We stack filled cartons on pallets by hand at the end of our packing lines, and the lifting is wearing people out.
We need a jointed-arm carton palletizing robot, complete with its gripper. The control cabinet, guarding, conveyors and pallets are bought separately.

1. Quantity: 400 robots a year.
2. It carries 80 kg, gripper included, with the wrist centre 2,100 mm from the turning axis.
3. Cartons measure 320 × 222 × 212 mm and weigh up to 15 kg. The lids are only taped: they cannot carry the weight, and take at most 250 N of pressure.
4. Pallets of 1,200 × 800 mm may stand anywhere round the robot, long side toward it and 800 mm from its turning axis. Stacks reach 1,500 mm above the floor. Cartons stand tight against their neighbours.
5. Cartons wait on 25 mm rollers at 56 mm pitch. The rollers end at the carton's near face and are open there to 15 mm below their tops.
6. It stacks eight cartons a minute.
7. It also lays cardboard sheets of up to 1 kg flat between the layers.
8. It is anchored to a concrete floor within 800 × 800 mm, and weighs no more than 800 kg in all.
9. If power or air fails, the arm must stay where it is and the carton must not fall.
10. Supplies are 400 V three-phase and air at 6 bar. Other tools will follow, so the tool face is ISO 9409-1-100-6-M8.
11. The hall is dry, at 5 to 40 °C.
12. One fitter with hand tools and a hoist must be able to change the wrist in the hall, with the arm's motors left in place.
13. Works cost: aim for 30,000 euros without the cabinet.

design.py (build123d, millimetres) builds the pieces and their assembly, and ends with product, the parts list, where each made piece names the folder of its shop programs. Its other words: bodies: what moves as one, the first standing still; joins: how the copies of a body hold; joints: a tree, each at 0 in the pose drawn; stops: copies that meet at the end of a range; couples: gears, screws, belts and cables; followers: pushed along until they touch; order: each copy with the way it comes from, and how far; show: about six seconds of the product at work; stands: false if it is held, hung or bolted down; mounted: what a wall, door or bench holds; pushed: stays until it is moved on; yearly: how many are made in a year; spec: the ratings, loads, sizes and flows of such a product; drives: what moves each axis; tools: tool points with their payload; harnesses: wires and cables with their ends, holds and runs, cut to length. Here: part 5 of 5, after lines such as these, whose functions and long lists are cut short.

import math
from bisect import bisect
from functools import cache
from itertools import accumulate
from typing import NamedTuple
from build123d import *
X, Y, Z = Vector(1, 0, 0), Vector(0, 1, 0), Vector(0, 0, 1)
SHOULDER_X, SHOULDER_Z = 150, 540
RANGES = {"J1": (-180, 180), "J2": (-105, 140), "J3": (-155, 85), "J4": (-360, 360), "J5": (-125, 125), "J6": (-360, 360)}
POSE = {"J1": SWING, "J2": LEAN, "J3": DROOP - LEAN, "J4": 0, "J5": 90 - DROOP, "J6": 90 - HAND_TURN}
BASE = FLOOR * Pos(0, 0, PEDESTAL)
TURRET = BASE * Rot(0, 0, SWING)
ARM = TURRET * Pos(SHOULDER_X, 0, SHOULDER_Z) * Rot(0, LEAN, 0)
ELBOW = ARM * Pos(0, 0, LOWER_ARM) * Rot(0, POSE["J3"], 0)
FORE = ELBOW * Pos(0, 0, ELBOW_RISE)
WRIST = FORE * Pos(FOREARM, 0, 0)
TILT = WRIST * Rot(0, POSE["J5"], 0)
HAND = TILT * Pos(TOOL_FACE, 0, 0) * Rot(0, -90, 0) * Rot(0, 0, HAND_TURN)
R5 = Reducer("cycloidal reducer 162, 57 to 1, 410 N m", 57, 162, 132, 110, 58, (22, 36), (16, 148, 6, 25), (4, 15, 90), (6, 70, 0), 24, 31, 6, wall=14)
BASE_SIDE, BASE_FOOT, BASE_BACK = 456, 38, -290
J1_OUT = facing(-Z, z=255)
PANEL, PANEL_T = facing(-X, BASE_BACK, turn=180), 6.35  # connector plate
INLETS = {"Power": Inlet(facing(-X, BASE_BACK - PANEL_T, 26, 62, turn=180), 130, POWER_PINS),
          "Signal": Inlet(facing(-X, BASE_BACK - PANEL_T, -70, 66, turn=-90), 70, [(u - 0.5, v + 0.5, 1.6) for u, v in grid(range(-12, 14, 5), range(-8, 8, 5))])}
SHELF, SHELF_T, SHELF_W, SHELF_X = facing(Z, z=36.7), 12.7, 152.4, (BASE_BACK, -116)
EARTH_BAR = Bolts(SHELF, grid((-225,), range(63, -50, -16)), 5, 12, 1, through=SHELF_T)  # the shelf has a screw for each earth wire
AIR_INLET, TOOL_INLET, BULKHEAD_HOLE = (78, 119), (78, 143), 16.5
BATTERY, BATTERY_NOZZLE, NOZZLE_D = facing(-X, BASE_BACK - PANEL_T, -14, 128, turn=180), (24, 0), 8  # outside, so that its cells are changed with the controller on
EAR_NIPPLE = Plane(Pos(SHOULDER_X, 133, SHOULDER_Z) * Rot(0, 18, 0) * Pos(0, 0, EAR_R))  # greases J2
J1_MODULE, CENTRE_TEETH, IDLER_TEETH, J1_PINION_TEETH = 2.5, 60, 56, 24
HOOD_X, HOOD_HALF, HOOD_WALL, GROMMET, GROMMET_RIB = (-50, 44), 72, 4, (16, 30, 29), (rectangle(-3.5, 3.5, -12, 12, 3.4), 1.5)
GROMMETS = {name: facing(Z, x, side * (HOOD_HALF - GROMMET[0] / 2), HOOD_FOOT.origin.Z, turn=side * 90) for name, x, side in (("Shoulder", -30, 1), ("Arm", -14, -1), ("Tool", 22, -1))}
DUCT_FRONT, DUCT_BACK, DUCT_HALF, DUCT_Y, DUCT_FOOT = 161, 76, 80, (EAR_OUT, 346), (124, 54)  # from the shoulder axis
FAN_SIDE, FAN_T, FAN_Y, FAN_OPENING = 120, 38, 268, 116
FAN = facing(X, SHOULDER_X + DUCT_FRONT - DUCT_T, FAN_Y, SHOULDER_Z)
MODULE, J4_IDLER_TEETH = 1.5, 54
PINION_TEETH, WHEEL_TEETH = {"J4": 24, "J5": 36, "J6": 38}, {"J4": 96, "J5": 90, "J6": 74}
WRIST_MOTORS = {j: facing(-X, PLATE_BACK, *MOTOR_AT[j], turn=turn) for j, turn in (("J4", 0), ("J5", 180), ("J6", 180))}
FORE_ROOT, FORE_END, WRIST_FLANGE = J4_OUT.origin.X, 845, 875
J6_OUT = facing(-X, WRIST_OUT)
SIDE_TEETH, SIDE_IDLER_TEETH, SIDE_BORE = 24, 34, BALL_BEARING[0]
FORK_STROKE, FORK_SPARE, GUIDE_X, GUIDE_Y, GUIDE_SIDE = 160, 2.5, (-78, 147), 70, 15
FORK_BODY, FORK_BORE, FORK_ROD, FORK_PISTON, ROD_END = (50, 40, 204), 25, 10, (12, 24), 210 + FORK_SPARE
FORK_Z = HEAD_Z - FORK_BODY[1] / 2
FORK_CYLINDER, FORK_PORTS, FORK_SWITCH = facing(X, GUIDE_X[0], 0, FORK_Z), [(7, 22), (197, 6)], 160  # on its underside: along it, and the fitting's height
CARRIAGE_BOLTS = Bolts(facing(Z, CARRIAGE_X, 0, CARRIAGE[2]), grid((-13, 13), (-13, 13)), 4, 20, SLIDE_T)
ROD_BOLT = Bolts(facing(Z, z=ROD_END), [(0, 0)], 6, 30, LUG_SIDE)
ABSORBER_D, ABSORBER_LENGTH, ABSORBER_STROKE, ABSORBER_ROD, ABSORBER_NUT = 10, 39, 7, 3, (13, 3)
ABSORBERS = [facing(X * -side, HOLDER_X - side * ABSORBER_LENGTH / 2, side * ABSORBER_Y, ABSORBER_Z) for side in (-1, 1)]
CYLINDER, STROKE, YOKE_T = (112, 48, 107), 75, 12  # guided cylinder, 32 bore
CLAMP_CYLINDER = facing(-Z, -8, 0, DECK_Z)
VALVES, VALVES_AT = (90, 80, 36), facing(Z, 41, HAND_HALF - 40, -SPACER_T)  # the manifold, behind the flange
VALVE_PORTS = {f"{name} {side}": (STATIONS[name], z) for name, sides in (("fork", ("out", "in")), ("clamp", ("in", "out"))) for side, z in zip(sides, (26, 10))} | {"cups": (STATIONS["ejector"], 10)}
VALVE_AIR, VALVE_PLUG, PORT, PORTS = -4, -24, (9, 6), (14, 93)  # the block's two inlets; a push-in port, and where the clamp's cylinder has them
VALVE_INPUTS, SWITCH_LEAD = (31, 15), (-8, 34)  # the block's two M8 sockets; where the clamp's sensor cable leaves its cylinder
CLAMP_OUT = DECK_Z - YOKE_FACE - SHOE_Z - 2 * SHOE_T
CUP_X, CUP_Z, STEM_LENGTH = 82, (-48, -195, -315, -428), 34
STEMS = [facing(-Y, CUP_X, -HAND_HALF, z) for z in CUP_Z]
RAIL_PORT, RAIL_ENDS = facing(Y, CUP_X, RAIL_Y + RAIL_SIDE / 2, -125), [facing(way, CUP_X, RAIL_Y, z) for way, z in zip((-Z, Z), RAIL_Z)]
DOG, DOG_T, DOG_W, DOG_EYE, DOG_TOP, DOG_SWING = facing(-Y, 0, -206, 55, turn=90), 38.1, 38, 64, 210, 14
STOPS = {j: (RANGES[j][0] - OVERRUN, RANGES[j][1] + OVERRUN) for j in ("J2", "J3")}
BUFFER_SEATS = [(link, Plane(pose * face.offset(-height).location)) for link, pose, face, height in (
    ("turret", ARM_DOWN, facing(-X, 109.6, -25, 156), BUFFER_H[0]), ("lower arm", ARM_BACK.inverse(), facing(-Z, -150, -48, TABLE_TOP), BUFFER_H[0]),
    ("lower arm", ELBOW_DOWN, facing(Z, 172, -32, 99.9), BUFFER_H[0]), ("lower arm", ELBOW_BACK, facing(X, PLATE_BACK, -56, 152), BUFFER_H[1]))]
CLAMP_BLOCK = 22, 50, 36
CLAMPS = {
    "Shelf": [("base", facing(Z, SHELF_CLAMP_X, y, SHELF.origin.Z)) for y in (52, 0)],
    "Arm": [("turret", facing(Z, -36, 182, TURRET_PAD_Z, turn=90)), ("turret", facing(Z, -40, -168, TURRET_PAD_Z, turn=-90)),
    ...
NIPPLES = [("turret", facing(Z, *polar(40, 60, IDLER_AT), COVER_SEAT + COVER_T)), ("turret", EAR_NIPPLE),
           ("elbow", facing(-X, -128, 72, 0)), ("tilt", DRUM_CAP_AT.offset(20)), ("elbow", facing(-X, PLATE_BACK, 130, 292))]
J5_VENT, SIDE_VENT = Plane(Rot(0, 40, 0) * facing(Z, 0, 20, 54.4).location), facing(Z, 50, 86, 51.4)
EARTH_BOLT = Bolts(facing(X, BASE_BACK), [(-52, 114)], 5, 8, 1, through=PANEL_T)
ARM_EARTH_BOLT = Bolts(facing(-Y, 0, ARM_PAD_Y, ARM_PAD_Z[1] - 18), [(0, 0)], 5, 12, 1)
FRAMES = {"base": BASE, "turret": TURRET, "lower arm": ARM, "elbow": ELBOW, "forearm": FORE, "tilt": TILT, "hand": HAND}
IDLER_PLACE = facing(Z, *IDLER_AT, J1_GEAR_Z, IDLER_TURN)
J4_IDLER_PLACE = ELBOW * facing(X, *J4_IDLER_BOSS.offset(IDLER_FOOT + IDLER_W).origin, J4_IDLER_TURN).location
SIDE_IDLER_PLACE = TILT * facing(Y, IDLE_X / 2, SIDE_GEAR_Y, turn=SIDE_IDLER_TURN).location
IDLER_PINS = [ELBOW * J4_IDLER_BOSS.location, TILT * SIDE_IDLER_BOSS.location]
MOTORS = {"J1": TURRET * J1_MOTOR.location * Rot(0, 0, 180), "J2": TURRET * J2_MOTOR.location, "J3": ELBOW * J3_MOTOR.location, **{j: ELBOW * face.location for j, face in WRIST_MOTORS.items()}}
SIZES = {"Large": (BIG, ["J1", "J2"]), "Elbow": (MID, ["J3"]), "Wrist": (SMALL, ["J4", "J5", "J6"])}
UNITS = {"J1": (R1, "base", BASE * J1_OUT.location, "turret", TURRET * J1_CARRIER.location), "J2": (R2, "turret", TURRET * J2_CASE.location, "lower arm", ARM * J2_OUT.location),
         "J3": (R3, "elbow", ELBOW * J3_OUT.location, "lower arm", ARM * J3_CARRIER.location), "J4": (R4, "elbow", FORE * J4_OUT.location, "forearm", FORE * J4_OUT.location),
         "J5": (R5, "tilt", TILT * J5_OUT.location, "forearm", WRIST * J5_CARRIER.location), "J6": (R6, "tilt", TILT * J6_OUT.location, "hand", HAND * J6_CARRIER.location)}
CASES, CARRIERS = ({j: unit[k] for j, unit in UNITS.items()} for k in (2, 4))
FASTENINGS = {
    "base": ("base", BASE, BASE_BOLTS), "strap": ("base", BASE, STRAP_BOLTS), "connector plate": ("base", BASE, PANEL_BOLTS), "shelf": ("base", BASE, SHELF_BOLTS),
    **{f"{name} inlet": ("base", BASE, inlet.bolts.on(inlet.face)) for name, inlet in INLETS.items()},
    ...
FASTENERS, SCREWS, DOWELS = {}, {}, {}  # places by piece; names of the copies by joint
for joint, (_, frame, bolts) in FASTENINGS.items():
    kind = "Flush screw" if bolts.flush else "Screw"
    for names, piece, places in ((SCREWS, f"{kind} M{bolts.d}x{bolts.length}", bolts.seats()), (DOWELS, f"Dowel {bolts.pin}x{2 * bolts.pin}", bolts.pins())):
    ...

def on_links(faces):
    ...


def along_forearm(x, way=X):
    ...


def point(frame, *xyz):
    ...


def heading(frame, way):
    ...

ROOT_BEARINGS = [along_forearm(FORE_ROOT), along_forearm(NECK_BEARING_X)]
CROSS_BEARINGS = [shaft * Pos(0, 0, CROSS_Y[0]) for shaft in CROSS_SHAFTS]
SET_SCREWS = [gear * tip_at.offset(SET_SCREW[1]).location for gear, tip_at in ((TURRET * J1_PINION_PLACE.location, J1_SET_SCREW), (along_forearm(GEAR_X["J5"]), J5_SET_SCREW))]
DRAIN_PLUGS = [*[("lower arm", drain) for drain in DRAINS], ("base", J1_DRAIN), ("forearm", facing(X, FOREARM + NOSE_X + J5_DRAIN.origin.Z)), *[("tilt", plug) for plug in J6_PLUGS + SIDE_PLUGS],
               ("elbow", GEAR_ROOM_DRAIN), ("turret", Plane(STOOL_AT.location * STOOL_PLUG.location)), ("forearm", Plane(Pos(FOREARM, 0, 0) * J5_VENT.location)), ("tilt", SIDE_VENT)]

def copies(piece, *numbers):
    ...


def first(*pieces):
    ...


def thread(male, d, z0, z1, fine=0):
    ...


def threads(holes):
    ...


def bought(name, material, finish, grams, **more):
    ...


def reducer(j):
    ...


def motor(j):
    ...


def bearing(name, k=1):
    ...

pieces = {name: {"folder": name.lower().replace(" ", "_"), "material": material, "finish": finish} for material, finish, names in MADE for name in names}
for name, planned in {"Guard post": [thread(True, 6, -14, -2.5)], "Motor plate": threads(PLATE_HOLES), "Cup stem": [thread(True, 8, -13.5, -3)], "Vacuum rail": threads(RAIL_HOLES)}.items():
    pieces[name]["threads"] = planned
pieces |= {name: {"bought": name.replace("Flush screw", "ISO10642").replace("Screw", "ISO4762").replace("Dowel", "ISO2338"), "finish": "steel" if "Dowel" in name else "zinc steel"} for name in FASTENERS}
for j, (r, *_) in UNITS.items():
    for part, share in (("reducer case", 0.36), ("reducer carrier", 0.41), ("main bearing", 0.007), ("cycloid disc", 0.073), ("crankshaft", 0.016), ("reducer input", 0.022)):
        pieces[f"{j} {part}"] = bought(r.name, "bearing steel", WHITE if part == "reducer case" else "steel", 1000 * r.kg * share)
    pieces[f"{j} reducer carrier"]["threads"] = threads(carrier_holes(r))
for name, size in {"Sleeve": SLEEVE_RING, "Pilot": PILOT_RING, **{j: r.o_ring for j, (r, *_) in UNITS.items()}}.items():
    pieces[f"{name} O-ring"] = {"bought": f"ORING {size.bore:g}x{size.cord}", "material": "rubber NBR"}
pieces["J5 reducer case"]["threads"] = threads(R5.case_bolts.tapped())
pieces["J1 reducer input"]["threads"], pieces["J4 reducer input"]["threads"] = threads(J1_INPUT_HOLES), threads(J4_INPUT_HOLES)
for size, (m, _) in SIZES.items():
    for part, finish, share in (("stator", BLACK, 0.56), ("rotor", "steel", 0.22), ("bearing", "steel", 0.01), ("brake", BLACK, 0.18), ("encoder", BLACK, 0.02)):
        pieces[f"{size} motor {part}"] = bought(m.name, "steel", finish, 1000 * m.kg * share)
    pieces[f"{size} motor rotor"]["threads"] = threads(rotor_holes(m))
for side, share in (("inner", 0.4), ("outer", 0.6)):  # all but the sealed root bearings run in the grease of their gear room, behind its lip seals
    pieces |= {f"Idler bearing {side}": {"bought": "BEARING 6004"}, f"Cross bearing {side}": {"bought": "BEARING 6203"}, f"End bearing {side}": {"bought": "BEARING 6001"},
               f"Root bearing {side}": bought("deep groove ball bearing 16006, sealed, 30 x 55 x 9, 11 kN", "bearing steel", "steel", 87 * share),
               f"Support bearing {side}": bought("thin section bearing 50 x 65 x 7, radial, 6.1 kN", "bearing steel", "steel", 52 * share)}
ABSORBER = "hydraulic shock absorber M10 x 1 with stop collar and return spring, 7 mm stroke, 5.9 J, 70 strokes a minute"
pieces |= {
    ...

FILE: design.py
    "Fork cylinder rod": bought("compact air cylinder 25 x 165, 295 N at 6 bar, with an end switch", "steel", "stainless steel", 140, threads=threads(ROD_BOLT.tapped())),
    "Absorber body": bought(ABSORBER, "steel", "nickel", 17, threads=[thread(True, ABSORBER_D, 0, -ABSORBER_LENGTH, 1)]), "Absorber rod": bought(ABSORBER, "steel", "chrome", 1.1),
    "Absorber nut": bought("lock nut M10 x 1", "steel", "nickel", 2, threads=[thread(False, ABSORBER_D, 0, -ABSORBER_NUT[1], 1)]),
    "Guide rail": bought("profile rail and carriage 15, standard, 225 long, 11.4 kN", "bearing steel", "steel", 325),
    "Guide carriage": bought("profile rail and carriage 15, standard, 225 long, 11.4 kN", "bearing steel", "steel", 180, threads=threads(CARRIAGE_BOLTS.tapped())),
    "Valve block": bought("valve terminal 24 V 3 W, four 16 mm stations: a regulator, two 5/2 solenoid valves with spring return and a check valve in each feed, a vacuum ejector with its valve and pressure switch",
                          "aluminium", "aluminium", 680),
    "Suction cup": bought("bellows suction cup 42 mm, 1.5 folds, M8 male, 45 N", "TPU", "#1283b8 plastic", 19, threads=[thread(True, 8, 0, -7)]),
    "Vacuum fitting": bought("push-in fitting for 4 mm tube, M8", "brass", "nickel", 9, threads=[thread(True, 8, 0, -6)]),
    "Rail plug": {"bought": "ISO4026 M8x8"}, "Drain plug": {"bought": "ISO4026 M8x8"},  # both set in thread sealant
    "Set screw": {"bought": "ISO4026 M6x8"}, "End washer": bought("large washer DIN 9021 M5, 5.3 x 15 x 1.2", "steel", "zinc steel", 1.5),
    "Carton": bought("filled carton 320 x 222 x 212", "card", "#d5182f paint", 8000, prop=True)}

BUFFERS = copies("Buffer", 1, 2, 3) + first("Tall buffer")
bodies = {
    "base": first("Foot plate", "Base"), "stop dog": first("Stop dog"),
    "turret": first("Turret", "Sleeve seal", "Gear cover", "Wave washer", "Idler shim", "Motor stool", "Cable funnel", "Cable hood", "Tool grommet", "Fan duct", "Fan")
    + copies("Motor grommet", 1, 2) + copies("Fan guard", 1, 2) + copies("Motor seal", 1, 2) + copies("Idler bearing outer", 1, 2, 3),
    "lower arm": first("Lower arm", "J2 pressure ring", "J3 pressure ring") + copies("Hatch cover", 1, 2),
    "elbow": first("Elbow housing", "Motor plate", "Motor guard", "Idler pin") + copies("Guard post", 1, 2, 3) + copies("Pilot O-ring", 1, 2, 3) + copies("Thrust washer", 4, 5)
    + ["Motor seal-3", "Needle bearing-7", "End bearing outer-3"],
    "forearm": first("Forearm", "Wrist adapter", "Wrist housing", "Seal sleeve", "Nose cap", "Support bearing inner", "Neck bearing", "Cross bearing outer") + copies("Root bearing outer", 1, 2) + copies("Quill seal", 1, 2),
    "tilt": first("Tilting body", "Drum cap", "Side plate", "Side cover", "Support bearing outer", "Tilt seal") + ["Cross bearing outer-2", "Idler pin-2"]
    + copies("End bearing outer", 1, 2) + copies("Thrust washer", 6, 7),
    "hand": first("Tool flange", "Gripper adapter", "Head plate", "End plate", "Lower plate", "Back plate", "Valve block", "Fork cylinder body", "Cylinder body") + copies("Cheek", 1, 2) + copies("Guide rail", 1, 2)
    + [f"Absorber {part}-{k}" for part in ("holder", "body", "nut") for k in (1, 2)], **{f"absorber {k}": [f"Absorber rod-{k}"] for k in (1, 2)},
    "fork": first("Fork cylinder rod", "Rod lug", "Fork slide", "Front stile", "Rear stile", "Front upright", "Rear upright", "Fork bar", "Vacuum rail", "Vacuum fitting") + copies("Rail plug", 1, 2) + copies("Guide carriage", 1, 2)
    + copies("Tine", 1, 2, 3, 4, 5) + copies("Cup stem", 1, 2, 3, 4) + copies("Suction cup", 1, 2, 3, 4) + copies("Fork striker", 1, 2),
    "clamp": first("Clamp shoe", "Rod guard", "Cylinder rod") + copies("Clamp pad", 1, 2),
    "carton": first("Carton"),
    "J1 input": first("J1 reducer input", "Centre gear"), "J1 idler": first("Idler gear") + copies("Idler bearing inner", 1, 2), "J1 rotor": first("J1 pinion", "Set screw") + ["Idler bearing inner-3"],
    "J2 rotor": first("J2 reducer input"), "J3 rotor": first("J3 reducer input"),
    "J4 input": first("J4 reducer input", "J4 wheel"), "J4 idler": ["J4 idler-1", "Needle bearing-5"], **{f"{j} rotor": first(f"{j} pinion") for j in WRIST_MOTORS},
    "J5 input": first("J5 reducer input", "J5 bevel wheel", "Wheel shim"),
    "tube shaft": first("Rear quill", "Shaft tube", "Front quill", "J5 wheel", "J5 bevel pinion", "Pinion shim") + ["Set screw-2"] + copies("Needle bearing", 1, 2, 3, 4)
    + copies("Root bearing inner", 1, 2) + copies("Circlip", 1, 2) + copies("Spindle seal", 1, 2) + copies("J5 coupling", 1, 2),
    "J6 input": ["J6 reducer input-1", "J6 bevel-3", "Bevel shim-3"], "side idler": ["Side idler-1", "Needle bearing-6"],
    **{body: [f"{piece}-{k}" for piece in ("Cross shaft", "J6 bevel", "Bevel shim", "Cross bearing inner", "End bearing inner", "Side gear", "End washer")] for k, body in ((1, "cross shaft"), (2, "idle shaft"))},
    "centre shaft": first("Rear spindle", "Centre shaft", "Front spindle", "J6 wheel", "Spindle circlip") + ["J6 bevel-4", "End bearing inner-3"] + copies("Thrust washer", 1, 2, 3) + copies("J6 coupling", 1, 2)}
for j, (_, case_link, _, carrier_link, _) in UNITS.items():
    for link, names in zip((case_link, carrier_link, FASTENINGS[f"{j} motor"][0], f"{j} rotor"), (*reducer(j), *motor(j))):
        bodies[link] += names
    bodies[case_link] += first(f"{j} O-ring")
for joint, (link, _, _) in FASTENINGS.items():
    bodies[link] += SCREWS[joint] + DOWELS[joint] + [joint] * (" clamp-" in joint)
for buffer, (link, _) in zip(BUFFERS, BUFFER_SEATS):
    bodies[link].append(buffer)
for name, places in (("Grease nipple", NIPPLES), ("Drain plug", DRAIN_PLUGS)):
    for k, (link, _) in enumerate(places, 1):
        bodies[link] += copies(name, k)

PRESSED = {"Turret-1": ["Sleeve seal-1", "Motor seal-2", *DOWELS["gear cover"]], "Motor stool-1": ["Motor seal-1"], "Top plate-1": DOWELS["base"],
           "Base-1": ["Stop pin-1"], "Cable sleeve-1": ["Sleeve bush-1"],
           "Idler gear-1": copies("Idler bearing inner", 1, 2), "J1 pinion-1": ["Idler bearing inner-3"],
           "Elbow housing-1": ["Motor seal-3", "Needle bearing-7", *DOWELS["motor plate"]], "J4 idler-1": ["Needle bearing-5"], "Side idler-1": ["Needle bearing-6"],
           "Forearm-1": ["Root bearing outer-1", "Quill seal-1", *DOWELS["adapter"]], "Wrist adapter-1": ["Quill seal-2", *DOWELS["neck"]],
           "Wrist housing-1": first("Neck bearing", "Nose cap", "Seal sleeve", "Cross bearing outer") + ["Root bearing outer-2"],
           "Rear quill-1": ["Root bearing inner-1", "Spindle seal-1", *copies("Needle bearing", 1, 2)], "Rear spindle-1": ["J6 wheel-1", "End bearing inner-3"],
           "Front quill-1": ["Root bearing inner-2", "Spindle seal-2", *copies("Needle bearing", 3, 4), "J5 bevel pinion-1"], "Front spindle-1": ["J6 bevel-4"],
           "J5 reducer input-1": ["J5 bevel wheel-1"], "J6 reducer input-1": ["J6 bevel-3"], "J6 reducer carrier-1": DOWELS["J6 output"],
           **{f"Cross shaft-{k}": [f"J6 bevel-{k}", f"Cross bearing inner-{k}", f"End bearing inner-{k}"] for k in (1, 2)}, "Tilting body-1": ["Cross bearing outer-2", *DOWELS["side plate"]],
           "Side plate-1": ["Support bearing outer-1", "Tilt seal-1"], "Gripper adapter-1": DOWELS["hand"] + DOWELS["head"]}
joins = [[copy, seat, "press"] for seat, pressed in PRESSED.items() for copy in pressed]
joins += [[copy, "Column-1", "weld"] for copy in first("Foot plate", "Top plate") + copies("Gusset", 1, 2, 3, 4)]  # MAG fillets
joins += [[copy, "Foot plate-1", "weld"] for copy in copies("Gusset", 1, 2, 3, 4)]
TUBES = {"J6": "Centre shaft", "J5": "Shaft tube"}
joins += [[copy, f"{tube}-1", "weld"] for j, tube in TUBES.items() for copy in copies(f"{j} coupling", 1, 2)]  # TIG fillets, on a mandrel
joins += [[copy, "Clamp shoe-1", "glue"] for copy in copies("Clamp pad", 1, 2)] + [[copy, "Base-1", "glue"] for copy in copies("Stop pad", 1, 2)]


def hinge(name, on, moves, frame, way=Z):
    limits = {"range": [end - POSE[name] for end in RANGES[name]]} if name in RANGES else {}
    return {"name": name, "type": "hinge", "on": on, "moves": moves, "at": point(frame, 0, 0, 0), "axis": heading(frame, way), **limits}


def slide(name, on, way, travel, **more):
    return {"name": name, "type": "slide", "on": on, "moves": name, "at": point(HAND, 0, 0, FORK_Z), "axis": heading(HAND, way), "range": travel, **more}


ABSORBER_RANGES = {1: [0, ABSORBER_STROKE], 2: [-ABSORBER_STROKE, 0]}
joints = [hinge("J1", "base", "turret", TURRET * Pos(J1_OUT.origin)), hinge("J2", "turret", "lower arm", ARM, Y), hinge("J3", "lower arm", "elbow", ELBOW, Y),
          hinge("J4", "elbow", "forearm", along_forearm(FORE_ROOT)), hinge("J5", "forearm", "tilt", WRIST, Y), hinge("J6", "tilt", "hand", TILT * Pos(J6_OUT.origin), X),
          hinge("stop dog", "base", "stop dog", BASE * DOG.offset(DOG_T / 2).location) | {"range": [0, 2 * DOG_SWING]},
          slide("fork", "hand", X, [0, FORK_STROKE]), slide("clamp", "hand", Z, [CLAMP_OUT - STROKE, CLAMP_OUT]), slide("carton", "hand", -X, [0, 240], loose=True),
          *[slide(f"absorber {k}", "hand", face.z_dir, ABSORBER_RANGES[k], at=point(HAND, *face.offset(-ABSORBER_STROKE).origin)) for k, face in enumerate(ABSORBERS, 1)],
          *[hinge(name, on, name, frame) for name, on, frame in (
              ("J1 input", "turret", TURRET * Pos(J1_OUT.origin)), ("J1 idler", "turret", TURRET * IDLER_PLACE.location), ("J4 input", "elbow", CASES["J4"]),
              ("J4 idler", "elbow", J4_IDLER_PLACE), ("J5 input", "tilt", CASES["J5"]), ("tube shaft", "forearm", ROOT_BEARINGS[1]), ("J6 input", "tilt", CASES["J6"]),
              ("idle shaft", "tilt", CROSS_BEARINGS[1]), ("side idler", "tilt", SIDE_IDLER_PLACE), ("cross shaft", "forearm", CROSS_BEARINGS[0]), ("centre shaft", "forearm", ROOT_BEARINGS[1]))],
          *[hinge(f"{j} rotor", FASTENINGS[f"{j} motor"][0], f"{j} rotor", MOTORS[j]) for j in UNITS]]


def geared(follows, drive, ratio, *between):
    return {"follows": follows, "drive": drive, "ratio": ratio, "between": list(between)}


# Each train is listed for its own axis. The J5 and J6 motors also make up for the turns of J4, and the J6 motor for those of J5
couples = [geared(f"{j} rotor" if j in ("J2", "J3") else f"{j} input", j, sign * UNITS[j][0].ratio, f"{j} reducer input-1", f"{j} reducer carrier-1") | {"unit": True}
           for j, sign in zip(UNITS, (1, 1, -1, -1, 1, -1))]

couples += [geared("J1 idler", "J1 input", -CENTRE_TEETH / IDLER_TEETH, "Idler gear-1", "Centre gear-1"), geared("J1 rotor", "J1 idler", -IDLER_TEETH / J1_PINION_TEETH, "J1 pinion-1", "Idler gear-1"),
            geared("J4 idler", "J4 input", WHEEL_TEETH["J4"] / J4_IDLER_TEETH, "J4 idler-1", "J4 wheel-1"), geared("J4 rotor", "J4 idler", J4_IDLER_TEETH / PINION_TEETH["J4"], "J4 pinion-1", "J4 idler-1"),
            geared("tube shaft", "J5 input", 1 - 1 / R5.ratio, "J5 bevel pinion-1", "J5 bevel wheel-1"), geared("idle shaft", "J6 input", 1, "J6 bevel-2", "J6 bevel-3"),
            geared("side idler", "idle shaft", -SIDE_TEETH / SIDE_IDLER_TEETH, "Side idler-1", "Side gear-2"), geared("cross shaft", "side idler", -SIDE_IDLER_TEETH / SIDE_TEETH, "Side gear-1", "Side idler-1"),
            geared("centre shaft", "cross shaft", 1, "J6 bevel-4", "J6 bevel-1"),
            *[geared(f"{j} rotor", shaft, WHEEL_TEETH[j] / PINION_TEETH[j], f"{j} pinion-1", f"{j} wheel-1") for j, shaft in (("J5", "tube shaft"), ("J6", "centre shaft"))]]

# Rated and peak N m, degrees a second. The overall ratios are 125, 160, 156, 144, 140 and 97.4; no motor passes 4,800 rpm or 355 V of back EMF.
# J3's motor could give 4,250 N m at its peak; its drive is limited to half of that, which the elbow casting's chin endures.
RATINGS = {"J1": (2900, 7300, 180), "J2": (3720, 9300, 180), "J3": (1700, 2125, 160), "J4": (336, 840, 185), "J5": (336, 840, 165), "J6": (194, 490, 280)}
PASSES = {"J5": {"with": "J4"}, "J6": {"with": "J5"}}  # their shafts run through the joint before; that of J6 through J4 as well
drives = [{"joint": j, "by": [motor(j)[0][0], motor(j)[1][0]], "rated": rated, "peak": peak, "speed": speed, "brake": True} | PASSES.get(j, {}) for j, (rated, peak, speed) in RATINGS.items()]
drives += [{"joint": "fork", "by": first("Fork cylinder body", "Fork cylinder rod"), "rated": 185, "peak": 245, "speed": 400},  # a 15 kg carton drags with 60 N
           {"joint": "clamp", "by": first("Cylinder body", "Cylinder rod"), "rated": 360, "peak": 480, "speed": 300}]  # with its regulator wide open


def put(names, frame=None, way=Z, travel=60):
    names = [names] if isinstance(names, str) else names
    return {"put": names} | ({"from": heading(frame, way), "travel": travel} if frame else {})


def led(name, frame, *moves):
    return {"put": [name], "path": [heading(frame, move) for move in moves]}


def screwed(joint):
    _, frame, bolts = FASTENINGS[joint]
    return put(SCREWS[joint], frame, bolts.face.z_dir, bolts.length + bolts.sink + 2)


def round_neck(joint):
    """These screws are set in from the side of the wrist's neck."""
    return [led(screw, FORE, X * 32, Vector(0, *p)) for screw, p in zip(SCREWS[joint], FASTENINGS[joint][2].points)]


def bolted(names, joint, travel=40, side=1):
    """Dowels, the piece, then the screws; side -1 where the piece comes against the screws."""
    _, frame, bolts = FASTENINGS[joint]
    pins = [put(DOWELS[joint], frame, bolts.face.z_dir, 30)] if DOWELS[joint] else []
    return [*pins, put(names, frame, bolts.face.z_dir * side, travel), screwed(joint)]


def group(name, *order):
    return {"group": name, "steps": list(order)}


def reducer_steps(j, joint, travel, *more):
    unit = [*reducer(j)[0], *reducer(j)[1]] + [f"{j} reducer input-1"] * (j not in ("J2", "J3"))
    side = -1 if UNITS[j][0].wall else 1
    return [group(f"{j} reducer", put(unit), put(f"{j} O-ring-1", CASES[j], Z * side, 70), *more), *bolted(f"@{j} reducer", f"{j} {joint}", travel, side)]


def motor_steps(j, driver):
    return [group(f"{j} motor", put(motor(j)[0] + motor(j)[1]), *bolted(driver, f"{j} end", 60)), *bolted(f"@{j} motor", f"{j} motor", 160)]


def idler_steps(name, k):
    """The idler and its washers are threaded on the pin, which then goes into its seat."""
    pin = IDLER_PINS[k - 1]
    return [group(name, put(f"{name}-1"), put(f"Needle bearing-{4 + k}", pin)),
            group(f"{name} pin", put(f"Idler pin-{k}"), *[put(piece, pin, -Z) for piece in (f"Thrust washer-{3 + 2 * k}", f"@{name}", f"Thrust washer-{2 + 2 * k}")]), *bolted(f"@{name} pin", name, 90)]


def quill_group(name, k, way):
    """A quill with its bearings and its inner seal; its spline points that way."""
    outer, inner = (2 * k - 1, 2 * k)[::int(way.X)]
    return group(name, put(f"{name}-1"), put(bearing("Root", k), FORE, -way, 170), put(f"Circlip-{k}", FORE, -way, 170), put(f"Needle bearing-{outer}", FORE, -way),
                 put(f"Needle bearing-{inner}", FORE, way), put(f"Spindle seal-{k}", FORE, way))


def cross_shaft_steps(k):
    return [group(f"cross shaft {k}", put(f"Cross shaft-{k}"), put(bearing("End", k), WRIST, Y), *[put(names, WRIST, -Y) for names in (bearing("Cross", k), f"Bevel shim-{k}", f"J6 bevel-{k}")]),
            put(f"@cross shaft {k}", WRIST, Y, 80)]


def hub_steps(j, k):
    """What goes in through a hatch of the lower arm."""
    return [*bolted(f"{j} pressure ring-1", f"{j} output", 130), put(copies("Drain plug", 2 * k - 1, 2 * k), ARM, -Y, 130), *bolted(f"Hatch cover-{k}", f"{j} hatch")]


def buffer_step(k):
    link, seat = BUFFER_SEATS[k - 1]
    return put(BUFFERS[k - 1], FRAMES[link], seat.z_dir, 20)


def clamp_steps(*links):
    return [step for joint, (link, _, _) in FASTENINGS.items() if " clamp-" in joint and link in links for step in bolted(joint, joint)]


# Carrier faces, covers, caps, stool, motor plate, adapter and side plate are bedded in liquid gasket, and the gear rooms are filled with grease; neither is drawn
order = [
    put("Foot plate-1"), put("Column-1", BASE), *[put(gusset, BASE, Z, 300) for gusset in copies("Gusset", 1, 2, 3, 4)], put("Top plate-1", BASE),
    group("base", put("Base-1"), put("Drain plug-5", BASE, X)), *bolted("@base", "base"),
    put("Stop pin-1", BASE, -Y), put(copies("Stop pad", 1, 2), BASE, -Y), put("Stop dog-1", BASE, -Y), *bolted("Stop strap-1", "strap"),
    group("sleeve", put("Cable sleeve-1"), put("Sleeve O-ring-1", BASE, -Z), put("Sleeve bush-1", BASE, -Z)), *bolted("@sleeve", "sleeve", 70),
    *reducer_steps("J1", "case", 200), *bolted("Centre gear-1", "centre gear", 60), *bolted("Turret-1", "J1 output", 110),
    put("Sleeve seal-1", TURRET), buffer_step(1),
    group("J1 idler", put("Idler gear-1"), put(bearing("Idler"), TURRET, -Z), put(bearing("Idler", 2), TURRET)), put("@J1 idler", TURRET), put("Wave washer-1", TURRET), put("Idler shim-1", TURRET),
    group("J1 pinion", put("J1 pinion-1"), put(bearing("Idler", 3), TURRET, -Z)), put("@J1 pinion", TURRET),
    *bolted("Gear cover-1", "gear cover", 110), put("Grease nipple-1", TURRET), put("Cable funnel-1", TURRET), *bolted("Motor stool-1", "stool", 90), put("Motor seal-1", TURRET),
    *bolted(motor("J1")[0] + motor("J1")[1], "J1 motor", 70), put("Set screw-1", SET_SCREWS[0]), put("Drain plug-12", SET_SCREWS[0]),
    *reducer_steps("J2", "case", 80), put("Motor seal-2", TURRET, Y), put("Grease nipple-2", TURRET, EAR_NIPPLE.z_dir), *motor_steps("J2", "J2 reducer input-1"),
    put("Lower arm-1", ARM, -Y, 70), *hub_steps("J2", 1), *map(buffer_step, (2, 3, 4)),
    group("elbow", put("Elbow housing-1"), *reducer_steps("J3", "case", 70), put("Motor seal-3", ELBOW, Y), put("Grease nipple-3", ELBOW, -X), *motor_steps("J3", "J3 reducer input-1")),
    put("@elbow", ARM, Y), *hub_steps("J3", 2),
    group("forearm", put("Forearm-1"), put("Quill seal-1", FORE, -X), quill_group("Rear quill", 1, X), put("@Rear quill", FORE, -X, 80),
          *reducer_steps("J4", "output", 140), *bolted("J4 wheel-1", "J4 wheel", 60), put("J5 wheel-1", FORE, -X), put("Set screw-2", FORE, Y, 70),
          group("rear spindle", put("Rear spindle-1"), put("J6 wheel-1", FORE, -X), put(bearing("End", 3), FORE, -X), put("Thrust washer-1", FORE, X, 240)), put("@rear spindle", FORE, -X, 240)),
    *bolted("@forearm", "J4 case", 140), *idler_steps("J4 idler", 1), put("Needle bearing-7", ELBOW, -X, 90),
    *bolted("Motor plate-1", "motor plate"), put(["Grease nipple-5", "Drain plug-11"], ELBOW, -X), put(copies("Pilot O-ring", 1, 2, 3), ELBOW, -X), *clamp_steps("elbow"),
    *[step for j in WRIST_MOTORS for step in motor_steps(j, f"{j} pinion-1")],
    # The J5 pinion is pressed on through the nose while its quill stands on the press's table.
    group("wrist", put("Wrist housing-1"), put("Seal sleeve-1", WRIST, Y), put("Neck bearing-1", FORE, X, 130), quill_group("Front quill", 2, -X), put("@Front quill", FORE, -X, 170),
          put("Pinion shim-1", FORE, X, 110), led("J5 bevel pinion-1", WRIST, X * 30, Y * -90),
          group("front spindle", put("Front spindle-1"), put("J6 bevel-4", FORE, X), put("Thrust washer-2", FORE, -X, 250)), put("@front spindle", FORE, X, 330),
          put("Thrust washer-3", FORE, -X), put("Spindle circlip-1", FORE, -X),
          group("adapter", put("Wrist adapter-1"), put(["Quill seal-2", *DOWELS["neck"]], FORE, X)), put("@adapter", FORE, -X, 100), *round_neck("neck"),
          *cross_shaft_steps(1), put("Nose cap-1", FORE, X, 20), put("Drain plug-6", FORE, X, 20), put("Drain plug-13", WRIST, J5_VENT.z_dir, 20)),
    *[step for j, tube in TUBES.items() for step in (group(tube, put(f"{tube}-1"), put(f"{j} coupling-1", FORE, -X), put(f"{j} coupling-2", FORE, X)), put(f"@{tube}", FORE, X, 590))],
    put(DOWELS["adapter"], FORE, X), put("@wrist", FORE, X, 80), *round_neck("adapter"),
    group("tilting body", put("Tilting body-1"), *reducer_steps("J5", "case", 90, put("Wheel shim-1", TILT, Y), put("J5 bevel wheel-1", TILT, Y)), *cross_shaft_steps(2),
          *reducer_steps("J6", "case", 60, put("Bevel shim-3", TILT, -X), put("J6 bevel-3", TILT, -X)), put("Drain plug-7", TILT, Z), put("Drain plug-8", TILT, -Z)),
    *bolted("@tilting body", "J5 output", 170), *bolted("Drum cap-1", "drum cap"), put("Grease nipple-4", TILT, -Y),
    group("side plate", put("Side plate-1"), put(bearing("Support"), TILT, -Y), put("Tilt seal-1", TILT, -Y)), *bolted("@side plate", "side plate", 50), *idler_steps("Side idler", 2),
    *[step for k in (1, 2) for step in (put(f"Side gear-{k}", TILT, Y), *bolted(f"End washer-{k}", f"side gear {k}"))],
    *bolted("Side cover-1", "side cover"), put(copies("Drain plug", 9, 10), TILT, Y), put("Drain plug-14", TILT), *bolted("Tool flange-1", "J6 output"),
    put(copies("Guard post", 1, 2, 3), ELBOW, -X), *bolted("Motor guard-1", "guard"), *clamp_steps("turret", "lower arm", "forearm"), screwed("arm earth"),
    put([*copies("Motor grommet", 1, 2), "Tool grommet-1"], TURRET, Z, 20),
    group("fan", put("Fan duct-1"), put("Fan-1", TURRET, Y, 150), *bolted("Fan guard-1", "fan"), *bolted("Fan guard-2", "fan back", 60)), *bolted("@fan", "duct"),
    group("gripper", put("Head plate-1"), *bolted("Valve block-1", "valves"), *bolted("Tool clamp-6", "Tool clamp-6"), *bolted(first("Fork cylinder body", "Fork cylinder rod"), "fork cylinder"),
          *[step for k in (1, 2) for step in (*bolted(f"Guide rail-{k}", f"rail {k}"), put(f"Guide carriage-{k}", HAND, -X, 80))],
          *[step for k in (1, 2) for step in (*bolted(f"Absorber holder-{k}", f"holder {k}", side=-1), put([f"Absorber body-{k}", f"Absorber rod-{k}"], HAND, X), put(f"Absorber nut-{k}", HAND, X))],
          group("slide", put("Rod lug-1"), *bolted("Fork slide-1", "lug"), *bolted("Fork striker-1", "striker 1", side=-1), *bolted("Fork striker-2", "striker 2", side=-1),
                *bolted(first("Front stile", "Rear stile"), "slide", side=-1)), *bolted("@slide", "carriage 1"), screwed("carriage 2"), screwed("rod"),
          group("deck", put("Lower plate-1"), *bolted(first("Cylinder body", "Cylinder rod"), "hanger", side=-1), *bolted("Hose clamp-1", "Hose clamp-1")),
          group("frame", put("Back plate-1"), *bolted(copies("Cheek", 1, 2), "back plate", side=-1), *bolted("End plate-1", "end plate")), put("@frame", HAND, -Z, 70), *bolted("@deck", "deck"),
          put("Rod guard-1", HAND, -Z, 30), *bolted("Clamp shoe-1", "shoe"), put(copies("Clamp pad", 1, 2), HAND, -Z),
          *bolted("Front upright-1", "front upright", 80), *bolted("Rear upright-1", "rear upright", 80),
          *bolted("Fork bar-1", "bar"), *bolted(copies("Tine", 1, 2, 3, 4, 5), "tines"),
          group("vacuum rail", put("Vacuum rail-1"), put("Rail plug-1", HAND, -Z), put("Rail plug-2", HAND), put("Vacuum fitting-1", HAND, Y)), put("@vacuum rail", HAND, X),
          put(copies("Cup stem", 1, 2, 3, 4), HAND, -Y), put(copies("Suction cup", 1, 2, 3, 4), HAND, -Y)),
    group("gripper adapter", put("Gripper adapter-1"), put(DOWELS["hand"], HAND), put(DOWELS["head"], HAND, -Z)), put("@gripper adapter", HAND, -Z), screwed("hand"),
    put("@gripper", HAND, -Z), put(SCREWS["head"][:2], HAND, -Z, 500), put(SCREWS["head"][2:], HAND, -Z, 100),
    group("connector plate", put("Connector plate-1"), *bolted("Power inlet-1", "Power inlet"), *bolted("Signal inlet-1", "Signal inlet"), *bolted("Clamp shelf-1", "shelf", side=-1), *clamp_steps("base"),
          put(first("Air inlet", "Tool socket"), BASE, -X), put(copies("Lock nut", 1, 2), BASE, X), screwed("earth"), screwed("earth bar"),
          *bolted("Battery-1", "battery"), put(copies("Standoff", 1, 2, 3, 4), BASE, X), *bolted("Encoder board-1", "board")), *bolted("@connector plate", "connector plate", 190),
    led("Cable hood-1", TURRET, Z * 44, X * -20, Y * -220), screwed("hood"), put("Carton-1", HAND, -X, 240)]

show = [{"move": {"J2": 5, "J3": 2, "J5": -7}, "seconds": 0.7}, *[{"move": move, "seconds": 0.4} for move in ({"clamp": 45}, {"fork": FORK_STROKE}, {"fork": 0}, {"clamp": 0})],
        {"move": {"J1": 35, "J2": -22, "J3": -12, "J4": 20, "J5": 34, "J6": 40}, "seconds": 1.1}, {"move": {"J1": 85, "J2": -12, "J3": 26, "J4": 0, "J5": -14, "J6": 95}, "seconds": 1.1},
        {"move": {"J1": 35, "J2": -22, "J3": -12, "J4": -20, "J5": 34, "J6": 40}, "seconds": 1.1}, {"move": {j: 0 for j in UNITS}, "seconds": 1.2}]


# ---------------------------------------------------------------- wiring
#
# The controller stands in its own cabinet with the six drives, the brake outputs and the two-channel stop circuit, which takes the
# torque off all drives and drops the brakes. It fuses each rail, and its cables end at the base.
#   400 V three-phase, a drive for each motor: power inlet to M40, M23 or M17 plug, in conduit from the hood on; at rated joint torque J1 and J2 24 A, J3 11 A, J4 to J6 2.8 A
#   Earth: the inlet frame's two leading contacts to the connector plate and its shelf, and a wire from there to the lower arm and to each motor plug's own leading contact
#   24 V, a brake output for each motor: a module of their own in that inlet, the same plugs; J1 to J3 0.8 A, J4 to J6 0.3 A; all wires in these bundles bear 600 V
#   24 V 0.3 A, fan output: power inlet to a plug pair in the duct of the shoulder motor's fan
#   5 V 0.6 A and six serial pairs, encoder inputs: signal inlet, encoder board, a screened cable to each M12 plug; the screens are earthed through the board's standoffs
#   3.6 V 0.3 mA, battery: its own fuse, a blocking diode on the encoder board, the same cables
#   24 V 0.5 A, three valve outputs and three switch inputs: tool socket to the valve block, beside the 6 bar air hose; a cable on to each cylinder switch

def place(frame, at, way, word="out"):
    return {"at": point(frame, *at), word: heading(frame, way)}


def end(copy, by, frame, at, out, **more):
    return {"on": copy, "by": by, **place(frame, at, out), **{word: heading(frame, v) if isinstance(v, Vector) else v for word, v in more.items()}}


def inlet_end(name, keyed):
    """The wires end in the inlet's crimp contacts."""
    back = BASE * INLETS[name].face.offset(-10).location
    return end(f"{name} inlet-1", "ferrule", back, (0, 0, 0), -Z, keyed=keyed, pins={str(k): point(back, u, v, 0) for k, (u, v, _) in enumerate(INLETS[name].pins, 1)})


def clamp_holds(kind):
    return {f"{kind} {k}": {"by": f"{kind} clamp-{k}", **place(frame, (0, 0, CLAMP_BLOCK[2] / 2), X, "along")} for k, frame in enumerate(on_links(CLAMPS[kind]), 1)}


def grommet_hold(kind, copy):
    return {f"{kind} grommet": {"by": copy, **place(TURRET * GROMMETS[kind].location, (0, 0, GROMMET[2] / 2), X, "along")}}


def run(start, length, finish, cover=None, *leads):
    """A free length, led by way of points; each lead is a frame and points in it."""
    via = [start, length, *[point(frame, *p) for frame, *points in leads for p in points], finish]
    return {"via": via, "cover": cover} if cover else via


def through_j1(clamp, length, kind, *rising):
    """A bundle hangs from the shelf to the pedestal's foot and rises from there beside the axis, so that 700 mm of it share the twist of J1."""
    name, k = clamp.split()
    y = CLAMPS[name][int(k) - 1][1].origin.Y
    return run(clamp, length, f"{kind} grommet", "sleeve", (BASE, (-85, y, 35), (-80, y, -60), (-100, y, -370), (-45, y, -440), (20, y, -370)), (TURRET, *rising))


# Each plug's contacts for U, V, W, earth and the brake's two wires, as its standard insert marks them
CONTACTS = {"M40 6": ("U", "V", "W", "PE", "+", "-"), "M23 6": (1, 2, 6, "PE", 4, 5), "M17 7": (1, 2, 3, "PE", 4, 5)}
# phase wire, its amps, the brake's amps, the plug, and the ways in which the cables leave an angled power plug and encoder plug
FEEDS = {"J1": ("6 mm2", 24, 0.8, "M40 6", (-Z, Vector(0, -0.7, -0.7))), "J2": ("6 mm2", 24, 0.8, "M40 6", ()), "J3": ("2.5 mm2", 11, 0.8, "M23 6", (Y, Y)),
         "J4": ("0.75 mm2", 2.8, 0.3, "M17 7", (Y, Y)), "J5": ("0.75 mm2", 2.8, 0.3, "M17 7", ()), "J6": ("0.75 mm2", 2.8, 0.3, "M17 7", ())}
WIRE, TRUNK, BOUGH, BRANCH, TWIG = "flex PTFE 600 V", "conduit 19", "conduit 14", "conduit 12", "conduit 7"
INSIDE, FAN_PAIR = BASE * PANEL.location * Pos(0, 0, PANEL_T), (SHOULDER_X + DUCT_BACK + 14, 250, SHOULDER_Z - DUCT_HALF + 12)
motor_ends = {"power": inlet_end("Power", "size 24B housing"),
              "earth": end(SCREWS["earth"][0], "ring M5", BASE, (BASE_BACK, *EARTH_BOLT.points[0]), Z, row=X),
              **{f"{name} earth": end(screw, "ring M5", BASE * SHELF.location, (*at, 0), X, row=Z) for name, screw, at in zip((*FEEDS, "lower arm", "inlet"), SCREWS["earth bar"], EARTH_BAR.points)},
              "lower arm": end(SCREWS["arm earth"][0], "ring M5", ARM, ARM_EARTH_BOLT.face.origin, -Z, row=-Y),
              "fan": end("Fan duct-1", "Superseal 2", TURRET, FAN_PAIR, -Y, mates="Fan.plug")}
FAN_WIRES = [("FAN+", 1, "red"), ("FAN-", 2, "black")]
motor_wires = [[net, f"power.{40 + pin}", f"fan.{pin}", f"0.5 mm2 {WIRE} {colour}", 0.3] for net, pin, colour in FAN_WIRES]
motor_wires += [["PE", start, finish, f"{size} mm2 {WIRE} green-yellow"]  # turret and elbow are earthed through their motors' flanges
                for start, finish, size in (("power.46", "earth.1", 6), ("power.47", "inlet earth.1", 6), ("lower arm earth.1", "lower arm.1", 2.5))]
encoder_cables = []
for n, (j, (size, amps, brake_amps, plug, exits)) in enumerate(FEEDS.items()):
    m = next(m for m, axes in SIZES.values() if j in axes)
    for k, (name, by, (out, along)) in enumerate(zip((j, f"{j} encoder"), (plug, "M12 8"), m.sockets)):
        motor_ends[name] = end(motor(j)[0][along > m.stator], by, MOTORS[j], (out, 0, along), X, keyed=f"coding ring {j}", **{"exit": exits[k]} if exits else {})
    motor_ends[f"{j} board"] = {"board": "Encoder board-1", "ref": j, "keyed": f"marker sleeve {j}"}
    cores = [(f"{j}_{phase}", f"power.{4 * n + k}", f"{size} {WIRE} {colour}", amps) for k, phase, colour in zip((1, 2, 3), "UVW", ("brown", "black", "grey"))]
    cores += [("PE", f"{j} earth.1", f"{size} {WIRE} green-yellow", 0)]
    cores += [(f"{j}_BRAKE{pole}", f"power.{contact + n}", f"0.5 mm2 {WIRE} {colour}", brake_amps) for pole, contact, colour in (("+", 29, "white"), ("-", 35, "blue"))]
    motor_wires += [[net, start, f"{j}.{pin}", *wire] for pin, (net, start, *wire) in zip(CONTACTS[plug], cores)]
    pairs = [("+5V", "red", 0.1), ("GND", "black", 0.1), ("VBAT", "orange", 0), ("GND", "brown", 0), (f"{j}_D+", "blue", 0), (f"{j}_D-", "white", 0), ("SHIELD", "drain", 0)]
    encoder_cables += [{"kind": "6x0.14 screened robot cable, twisted pairs", "d": 5, "from": f"{j} board", "to": f"{j} encoder",
                        "cores": [[net, str(pin), str(pin), *core] for pin, (net, *core) in enumerate(pairs, 1)]}]

motor_holds = clamp_holds("Shelf") | clamp_holds("Arm") | clamp_holds("Elbow") | grommet_hold("Shoulder", "Motor grommet-1") | grommet_hold("Arm", "Motor grommet-2")
motor_holds["J1 fork"] = place(TURRET, (-285, 205, 385), Vector(-0.7, -0.3, 0.65), "along")
motor_runs = [
    run("power", 215, "earth", None, (BASE, (-230, -10, 80), (-255, -48, 135))), run("power", 170, "inlet earth", None, (BASE, (-215, -5, 68), (-185, -35, 52))),
    run("power", 225, "Shelf 1", "ties", (BASE, (-205, 72, 100))), run("power", 230, "Shelf 2", "ties", (BASE, (-205, 30, 100))),
    *[run(f"{j} board", length, "Shelf 1" if j in ("J1", "J2") else "Shelf 2") for j, length in zip(FEEDS, (230, 235, 235, 240, 230, 235))],
    *[run(f"{name} earth", length, "Shelf 1" if name in ("J1", "J2") else "Shelf 2") for name, length in zip((*FEEDS, "lower arm"), (86, 85, 95, 92, 90, 92, 95))],
    through_j1("Shelf 1", 1460, "Shoulder", (-14, -16, 120), (-20, -14, 280), (-19, 6, 335), (-27, 34, 355)), run("Shoulder grommet", 120, "Arm 1", TRUNK),
    run("Arm 1", 320, "J1 fork", BOUGH, (TURRET, (-75, 248, 360), (-170, 240, 360))), run("J1 fork", 130, "J1", BRANCH), run("J1 fork", 200, "J1 encoder"),
    run("Arm 1", 134, "J2", BRANCH, (TURRET, (-24, 245, 370))), run("Arm 1", 240, "J2 encoder", None, (TURRET, (-28, 310, 380))),
    run("Arm 1", 350, "fan", "sleeve", (TURRET, (20, 222, 362), (150, 208, 425), (215, 205, 470))),
    through_j1("Shelf 2", 1460, "Arm", (4, 20, 120), (0, 20, 280), (-3, -5, 335), (-10, -33, 355)), run("Arm grommet", 109, "Arm 2", TRUNK),
    run("Arm 2", 690, "Arm 3", TRUNK, (TURRET, (-28, -255, 395)), (ARM, (-70, -260, -20), (-35, -175, 180))), run("Arm 3", 231, "Arm 4", TRUNK), run("Arm 3", 210, "lower arm"),
    run("Arm 4", 710, "Arm 5", TRUNK, (ARM, (-30, -175, 760)), (ELBOW, (0, -235, 100), (65, -195, 205))),
    *[run("Arm 5", length, plug, cover) for plug, length, cover in (("J6", 95, TWIG), ("J6 encoder", 110, None), ("J5", 100, TWIG), ("J5 encoder", 115, None))],
    run("Arm 5", 315, "Elbow 1", BOUGH, (ELBOW, (80, -38, 172), (78, 25, 124), (80, 115, 124))),
    run("Elbow 1", 140, "J4", TWIG, (ELBOW, (76, 232, 165))), run("Elbow 1", 145, "J4 encoder", None, (ELBOW, (56, 228, 168))),
    run("Elbow 1", 230, "J3", "conduit 10", (ELBOW, (45, 222, 138), (-40, 204, 148))), run("Elbow 1", 235, "J3 encoder", None, (ELBOW, (45, 238, 140), (-30, 247, 135)))]

CONDUIT = "conduit 16"
TOOL_CORES = [("+24V", "brown", 0.1), ("0V", "blue", 0.5), ("FORK", "white", 0.1), ("CLAMP", "green", 0.1), ("VACUUM", "yellow", 0.1), ("FORK_IN", "grey", 0), ("CLAMP_POSITION", "pink", 0), ("PRESSURE", "red", 0)]
BLOCK = HAND * VALVES_AT.location * Pos(0, 0, VALVES[2] / 2)
tool_ends = {"air": end("Air inlet-1", "fitting", INSIDE, (*AIR_INLET, -12), -Z), "socket": end("Tool socket-1", "solder", INSIDE, (*TOOL_INLET, -12), -Z),
             "valve air": end("Valve block-1", "fitting", BLOCK, (-VALVES[0] / 2 - PORT[1], VALVE_AIR, 0), -X), "valve plug": end("Valve block-1", "M12 8", BLOCK, (-VALVES[0] / 2, VALVE_PLUG, 0), -X)}
tool_runs = [
    run("air", 225, "Supply 1", None, (BASE, (-205, -70, 130))), run("socket", 245, "Supply 1", None, (BASE, (-205, -55, 140))),
    through_j1("Supply 1", 1450, "Tool", (-10, 12, 120), (18, 12, 280), (19, -8, 335), (21, -36, 355)), run("Tool grommet", 106, "Tool 1", CONDUIT),
    run("Tool 1", 635, "Tool 2", CONDUIT, (TURRET, (35, -235, 400)), (ARM, (-15, -235, -10), (20, -175, 180))), run("Tool 2", 231, "Tool 3", CONDUIT),
    run("Tool 3", 635, "Tool 4", CONDUIT, (ARM, (20, -160, 760)), (ELBOW, (20, -165, 110), (90, -145, 195))),
    run("Tool 4", 745, "Tool 5", CONDUIT, (FORE, (280, -140, -70), (300, -90, -210), (370, -70, -150))),
    run("Tool 5", 1190, "Tool 6", CONDUIT, (FORE, (710, -85, 10), (930, -75, 110), (1175, -50, 175), (1315, -60, 135), (1270, -145, -35))),
    run("Tool 6", 70, "valve air"), run("Tool 6", 28, "valve plug")]

FORK_PLACE, CLAMP_PLACE = (HAND * face.location for face in (FORK_CYLINDER, CLAMP_CYLINDER))
air_ends = {f"fork {side}": end("Fork cylinder body-1", "fitting", FORK_PLACE, (0, -FORK_BODY[1] / 2 - high, z), -Y) for side, (z, high) in zip(("out", "in"), FORK_PORTS)}
air_ends |= {f"clamp {side}": end("Cylinder body-1", "fitting", CLAMP_PLACE, (CYLINDER[0] / 2 + PORT[1], 0, z), X) for side, z in zip(("out", "in"), PORTS)}
air_ends["cups"] = end("Vacuum fitting-1", "fitting", HAND * RAIL_PORT.location, (0, 0, 14), Z)
valve_ends = {f"{name} port": end("Valve block-1", "fitting", HAND * VALVES_AT.location, (x, VALVES[1] / 2 + PORT[1], z), Y) for name, (x, z) in VALVE_PORTS.items()}
switch_ends = {f"{name} input": end("Valve block-1", "M8 3", BLOCK, (-VALVES[0] / 2, y, 0), -X, keyed=f"marker sleeve {name}") for name, y in zip(("fork", "clamp"), VALVE_INPUTS)}
switch_ends |= {"fork switch": end("Fork cylinder body-1", "lead", FORK_PLACE, (0, -FORK_BODY[1] / 2, FORK_SWITCH), -Y), "clamp switch": end("Cylinder body-1", "lead", CLAMP_PLACE, (CYLINDER[0] / 2, *SWITCH_LEAD), X)}
switch_cables = [{"kind": "3x0.14 sensor cable", "d": 3.5, "from": f"{name} input", "to": f"{name} switch",
                  "cores": [[net, pin, pin, colour, 0] for pin, net, colour in (("1", "+24V", "brown"), ("3", "0V", "blue"), ("4", signal, "black"))]}  # IEC 61076-2-104
                 for name, signal in (("fork", "FORK_IN"), ("clamp", "CLAMP_POSITION"))]
air_runs = [*[run(port, length, "valves") for port, length in zip(valve_ends, (100, 85, 95, 80, 95))], run("valves", 110, "Hose 1", "ties"),
            run("clamp input", 280, "Hose 1", None, (HAND, (-75, 170, 0), (-40, 225, -60))),
            run("fork input", 235, "Hose 1", None, (HAND, (-62, 182, 0), (-30, 215, -60))),
            run("Hose 1", 175, "fork out", None, (HAND, (-40, 70, -108), (-70, 22, -114))), run("Hose 1", 210, "fork in", None, (HAND, (40, 84, -96), (108, 28, -100))),
            run("Hose 1", 185, "fork switch", None, (HAND, (34, 78, -94), (78, 24, -92))),
            run("Hose 1", 195, "clamp out", None, (HAND, (50, 70, -106), (82, 20, -106))), run("Hose 1", 215, "clamp in", None, (HAND, (50, 70, -150), (82, 20, -178))),
            run("Hose 1", 185, "clamp switch", None, (HAND, (50, 74, -122), (76, 32, -122))), run("Hose 1", 375, "cups", None, (HAND, (12, 86, -116), (70, 66, -128), (135, 10, -132), (105, -70, -126)))]

SIGNALS = ["+5V", "GND"] * 2 + [f"{j}_D{side}" for j in FEEDS for side in "+-"] + ["SHIELD"]
# The two long harnesses are clamped on the connector plate's shelf outside the base, and drawn up through the sleeve, one plug after another, as the plate goes in.
# Their loops in the pedestal let it come out again.
harnesses = [
    {"name": "Motors", "after": "@gripper", "ends": motor_ends, "runs": motor_runs, "wires": motor_wires, "cables": encoder_cables, "holds": motor_holds},
    {"name": "Fan", "after": "@fan", "ends": {"fan": end("Fan-1", "lead", TURRET * FAN.location, (37, -55, -FAN_T), -Z), "plug": end("Fan duct-1", "Superseal 2", TURRET, FAN_PAIR, Y, mates="Motors.fan")},
     "runs": [run("fan", 55, "plug")], "wires": [[net, f"fan.{pin}", f"plug.{pin}", f"0.5 mm2 {colour}", 0.3] for net, pin, colour in FAN_WIRES]},
    {"name": "Tool", "after": "@gripper", "ends": tool_ends, "holds": clamp_holds("Supply") | clamp_holds("Tool") | grommet_hold("Tool", "Tool grommet-1"), "runs": tool_runs,
     "cables": [{"kind": "PU air hose", "d": 8, "from": "air", "to": "valve air"},
                {"kind": "8x0.25 robot cable", "d": 6.3, "from": "socket", "to": "valve plug", "cores": [[net, str(pin), str(pin), *core] for pin, (net, *core) in enumerate(TOOL_CORES, 1)]}]},
    {"name": "Gripper air", "ends": air_ends | switch_ends | valve_ends, "runs": air_runs,
     "holds": clamp_holds("Hose") | {"valves": place(HAND, (24, 216, -58), Vector(-0.4, -0.1, -0.9), "along")},
     "cables": [{"kind": "PU air hose", "d": 4, "from": f"{name} port", "to": name} for name in air_ends] + switch_cables},
    {"name": "Signals", "after": "Encoder board-1", "runs": [run("inlet", 190, "board", None, (BASE, (-205, -45, 90)))],
     "ends": {"board": {"board": "Encoder board-1", "ref": "J7"}, "inlet": inlet_end("Signal", "size 6B housing")},
     "cables": [{"kind": "16x0.14 screened cable, twisted pairs", "d": 6.9, "from": "inlet", "to": "board",
                 "cores": [[net, str(pin), str(pin), colour, 0.3 * (pin < 5)] for pin, (net, colour) in enumerate(zip(SIGNALS, ["red", "black"] * 2 + ["blue", "white"] * 6 + ["drain"]), 1)]}]},
    {"name": "Battery", "after": "Encoder board-1", "ends": {"board": {"board": "Encoder board-1", "ref": "J8"}, "cells": end("Battery-1", "lead", BASE * BATTERY.location, (*BATTERY_NOZZLE, -PANEL_T - 4), -Z)},
     "runs": [run("cells", 90, "board", "twisted", (BASE, (-254, -20, 132)))],
     "wires": [["CELL", "cells.1", "board.1", "AWG24 red", 0], ["GND", "cells.2", "board.2", "AWG24 black", 0]]}]

product = {
    "name": "Six-axis carton palletizing robot with fork gripper", "yearly": 400,
    "pieces": pieces, "bodies": bodies, "joins": joins, "joints": joints, "couples": couples, "drives": drives, "harnesses": harnesses, "order": order, "show": show,
    "stops": [{"joint": "clamp", "at": at, "between": first("Cylinder rod", "Cylinder body")} for at in (CLAMP_OUT - STROKE, CLAMP_OUT)]
    + [{"joint": "fork", "at": at, "between": [f"Fork striker-{k}", f"Absorber body-{k}"]} for k, at in ((1, 0), (2, FORK_STROKE))]
    + [{"joint": "stop dog", "at": at, "between": ["Stop dog-1", f"Stop pad-{k}"]} for k, at in ((1, 0), (2, 2 * DOG_SWING))]
    + [{"joint": j, "at": STOPS[j][side] - POSE[j], "between": [buffer, f"{piece}-1"]}
       for buffer, (j, side, piece) in zip(BUFFERS, (("J2", 1, "Lower arm"), ("J2", 0, "Turret"), ("J3", 1, "Elbow housing"), ("J3", 0, "Motor plate")))],
    "followers": [{"joint": "stop dog", "between": first("Stop dog", "Turret"), "pushed": True}]
    + [{"joint": f"absorber {k}", "between": [f"Absorber rod-{k}", f"Fork striker-{k}"], "toward": 1} for k in ABSORBER_RANGES],
    "tools": [{"on": "Tool flange-1", "at": point(HAND, 0, 0, 0), "payload_kg": 80}],
    "stands": False, "mounted": ["Foot plate-1"],
    # 555 kg for the arm; pedestal 140 kg and gripper 18 kg are estimates
    "spec": {"grams": 1000 * (555 + 140 + 18), "volts": 400, "mates": [["Tool flange-1", "PCD 100"]],
             # the cups' 0.7 bar is below the atmosphere's
             "flows": [{"of": "air", "bar": 0.7, "in": point(HAND * stem.location, 0, 0, STEM_LENGTH + 8), "out": point(HAND * RAIL_PORT.location, 0, 0, 10), "bore": 3} for stem in STEMS]},
}
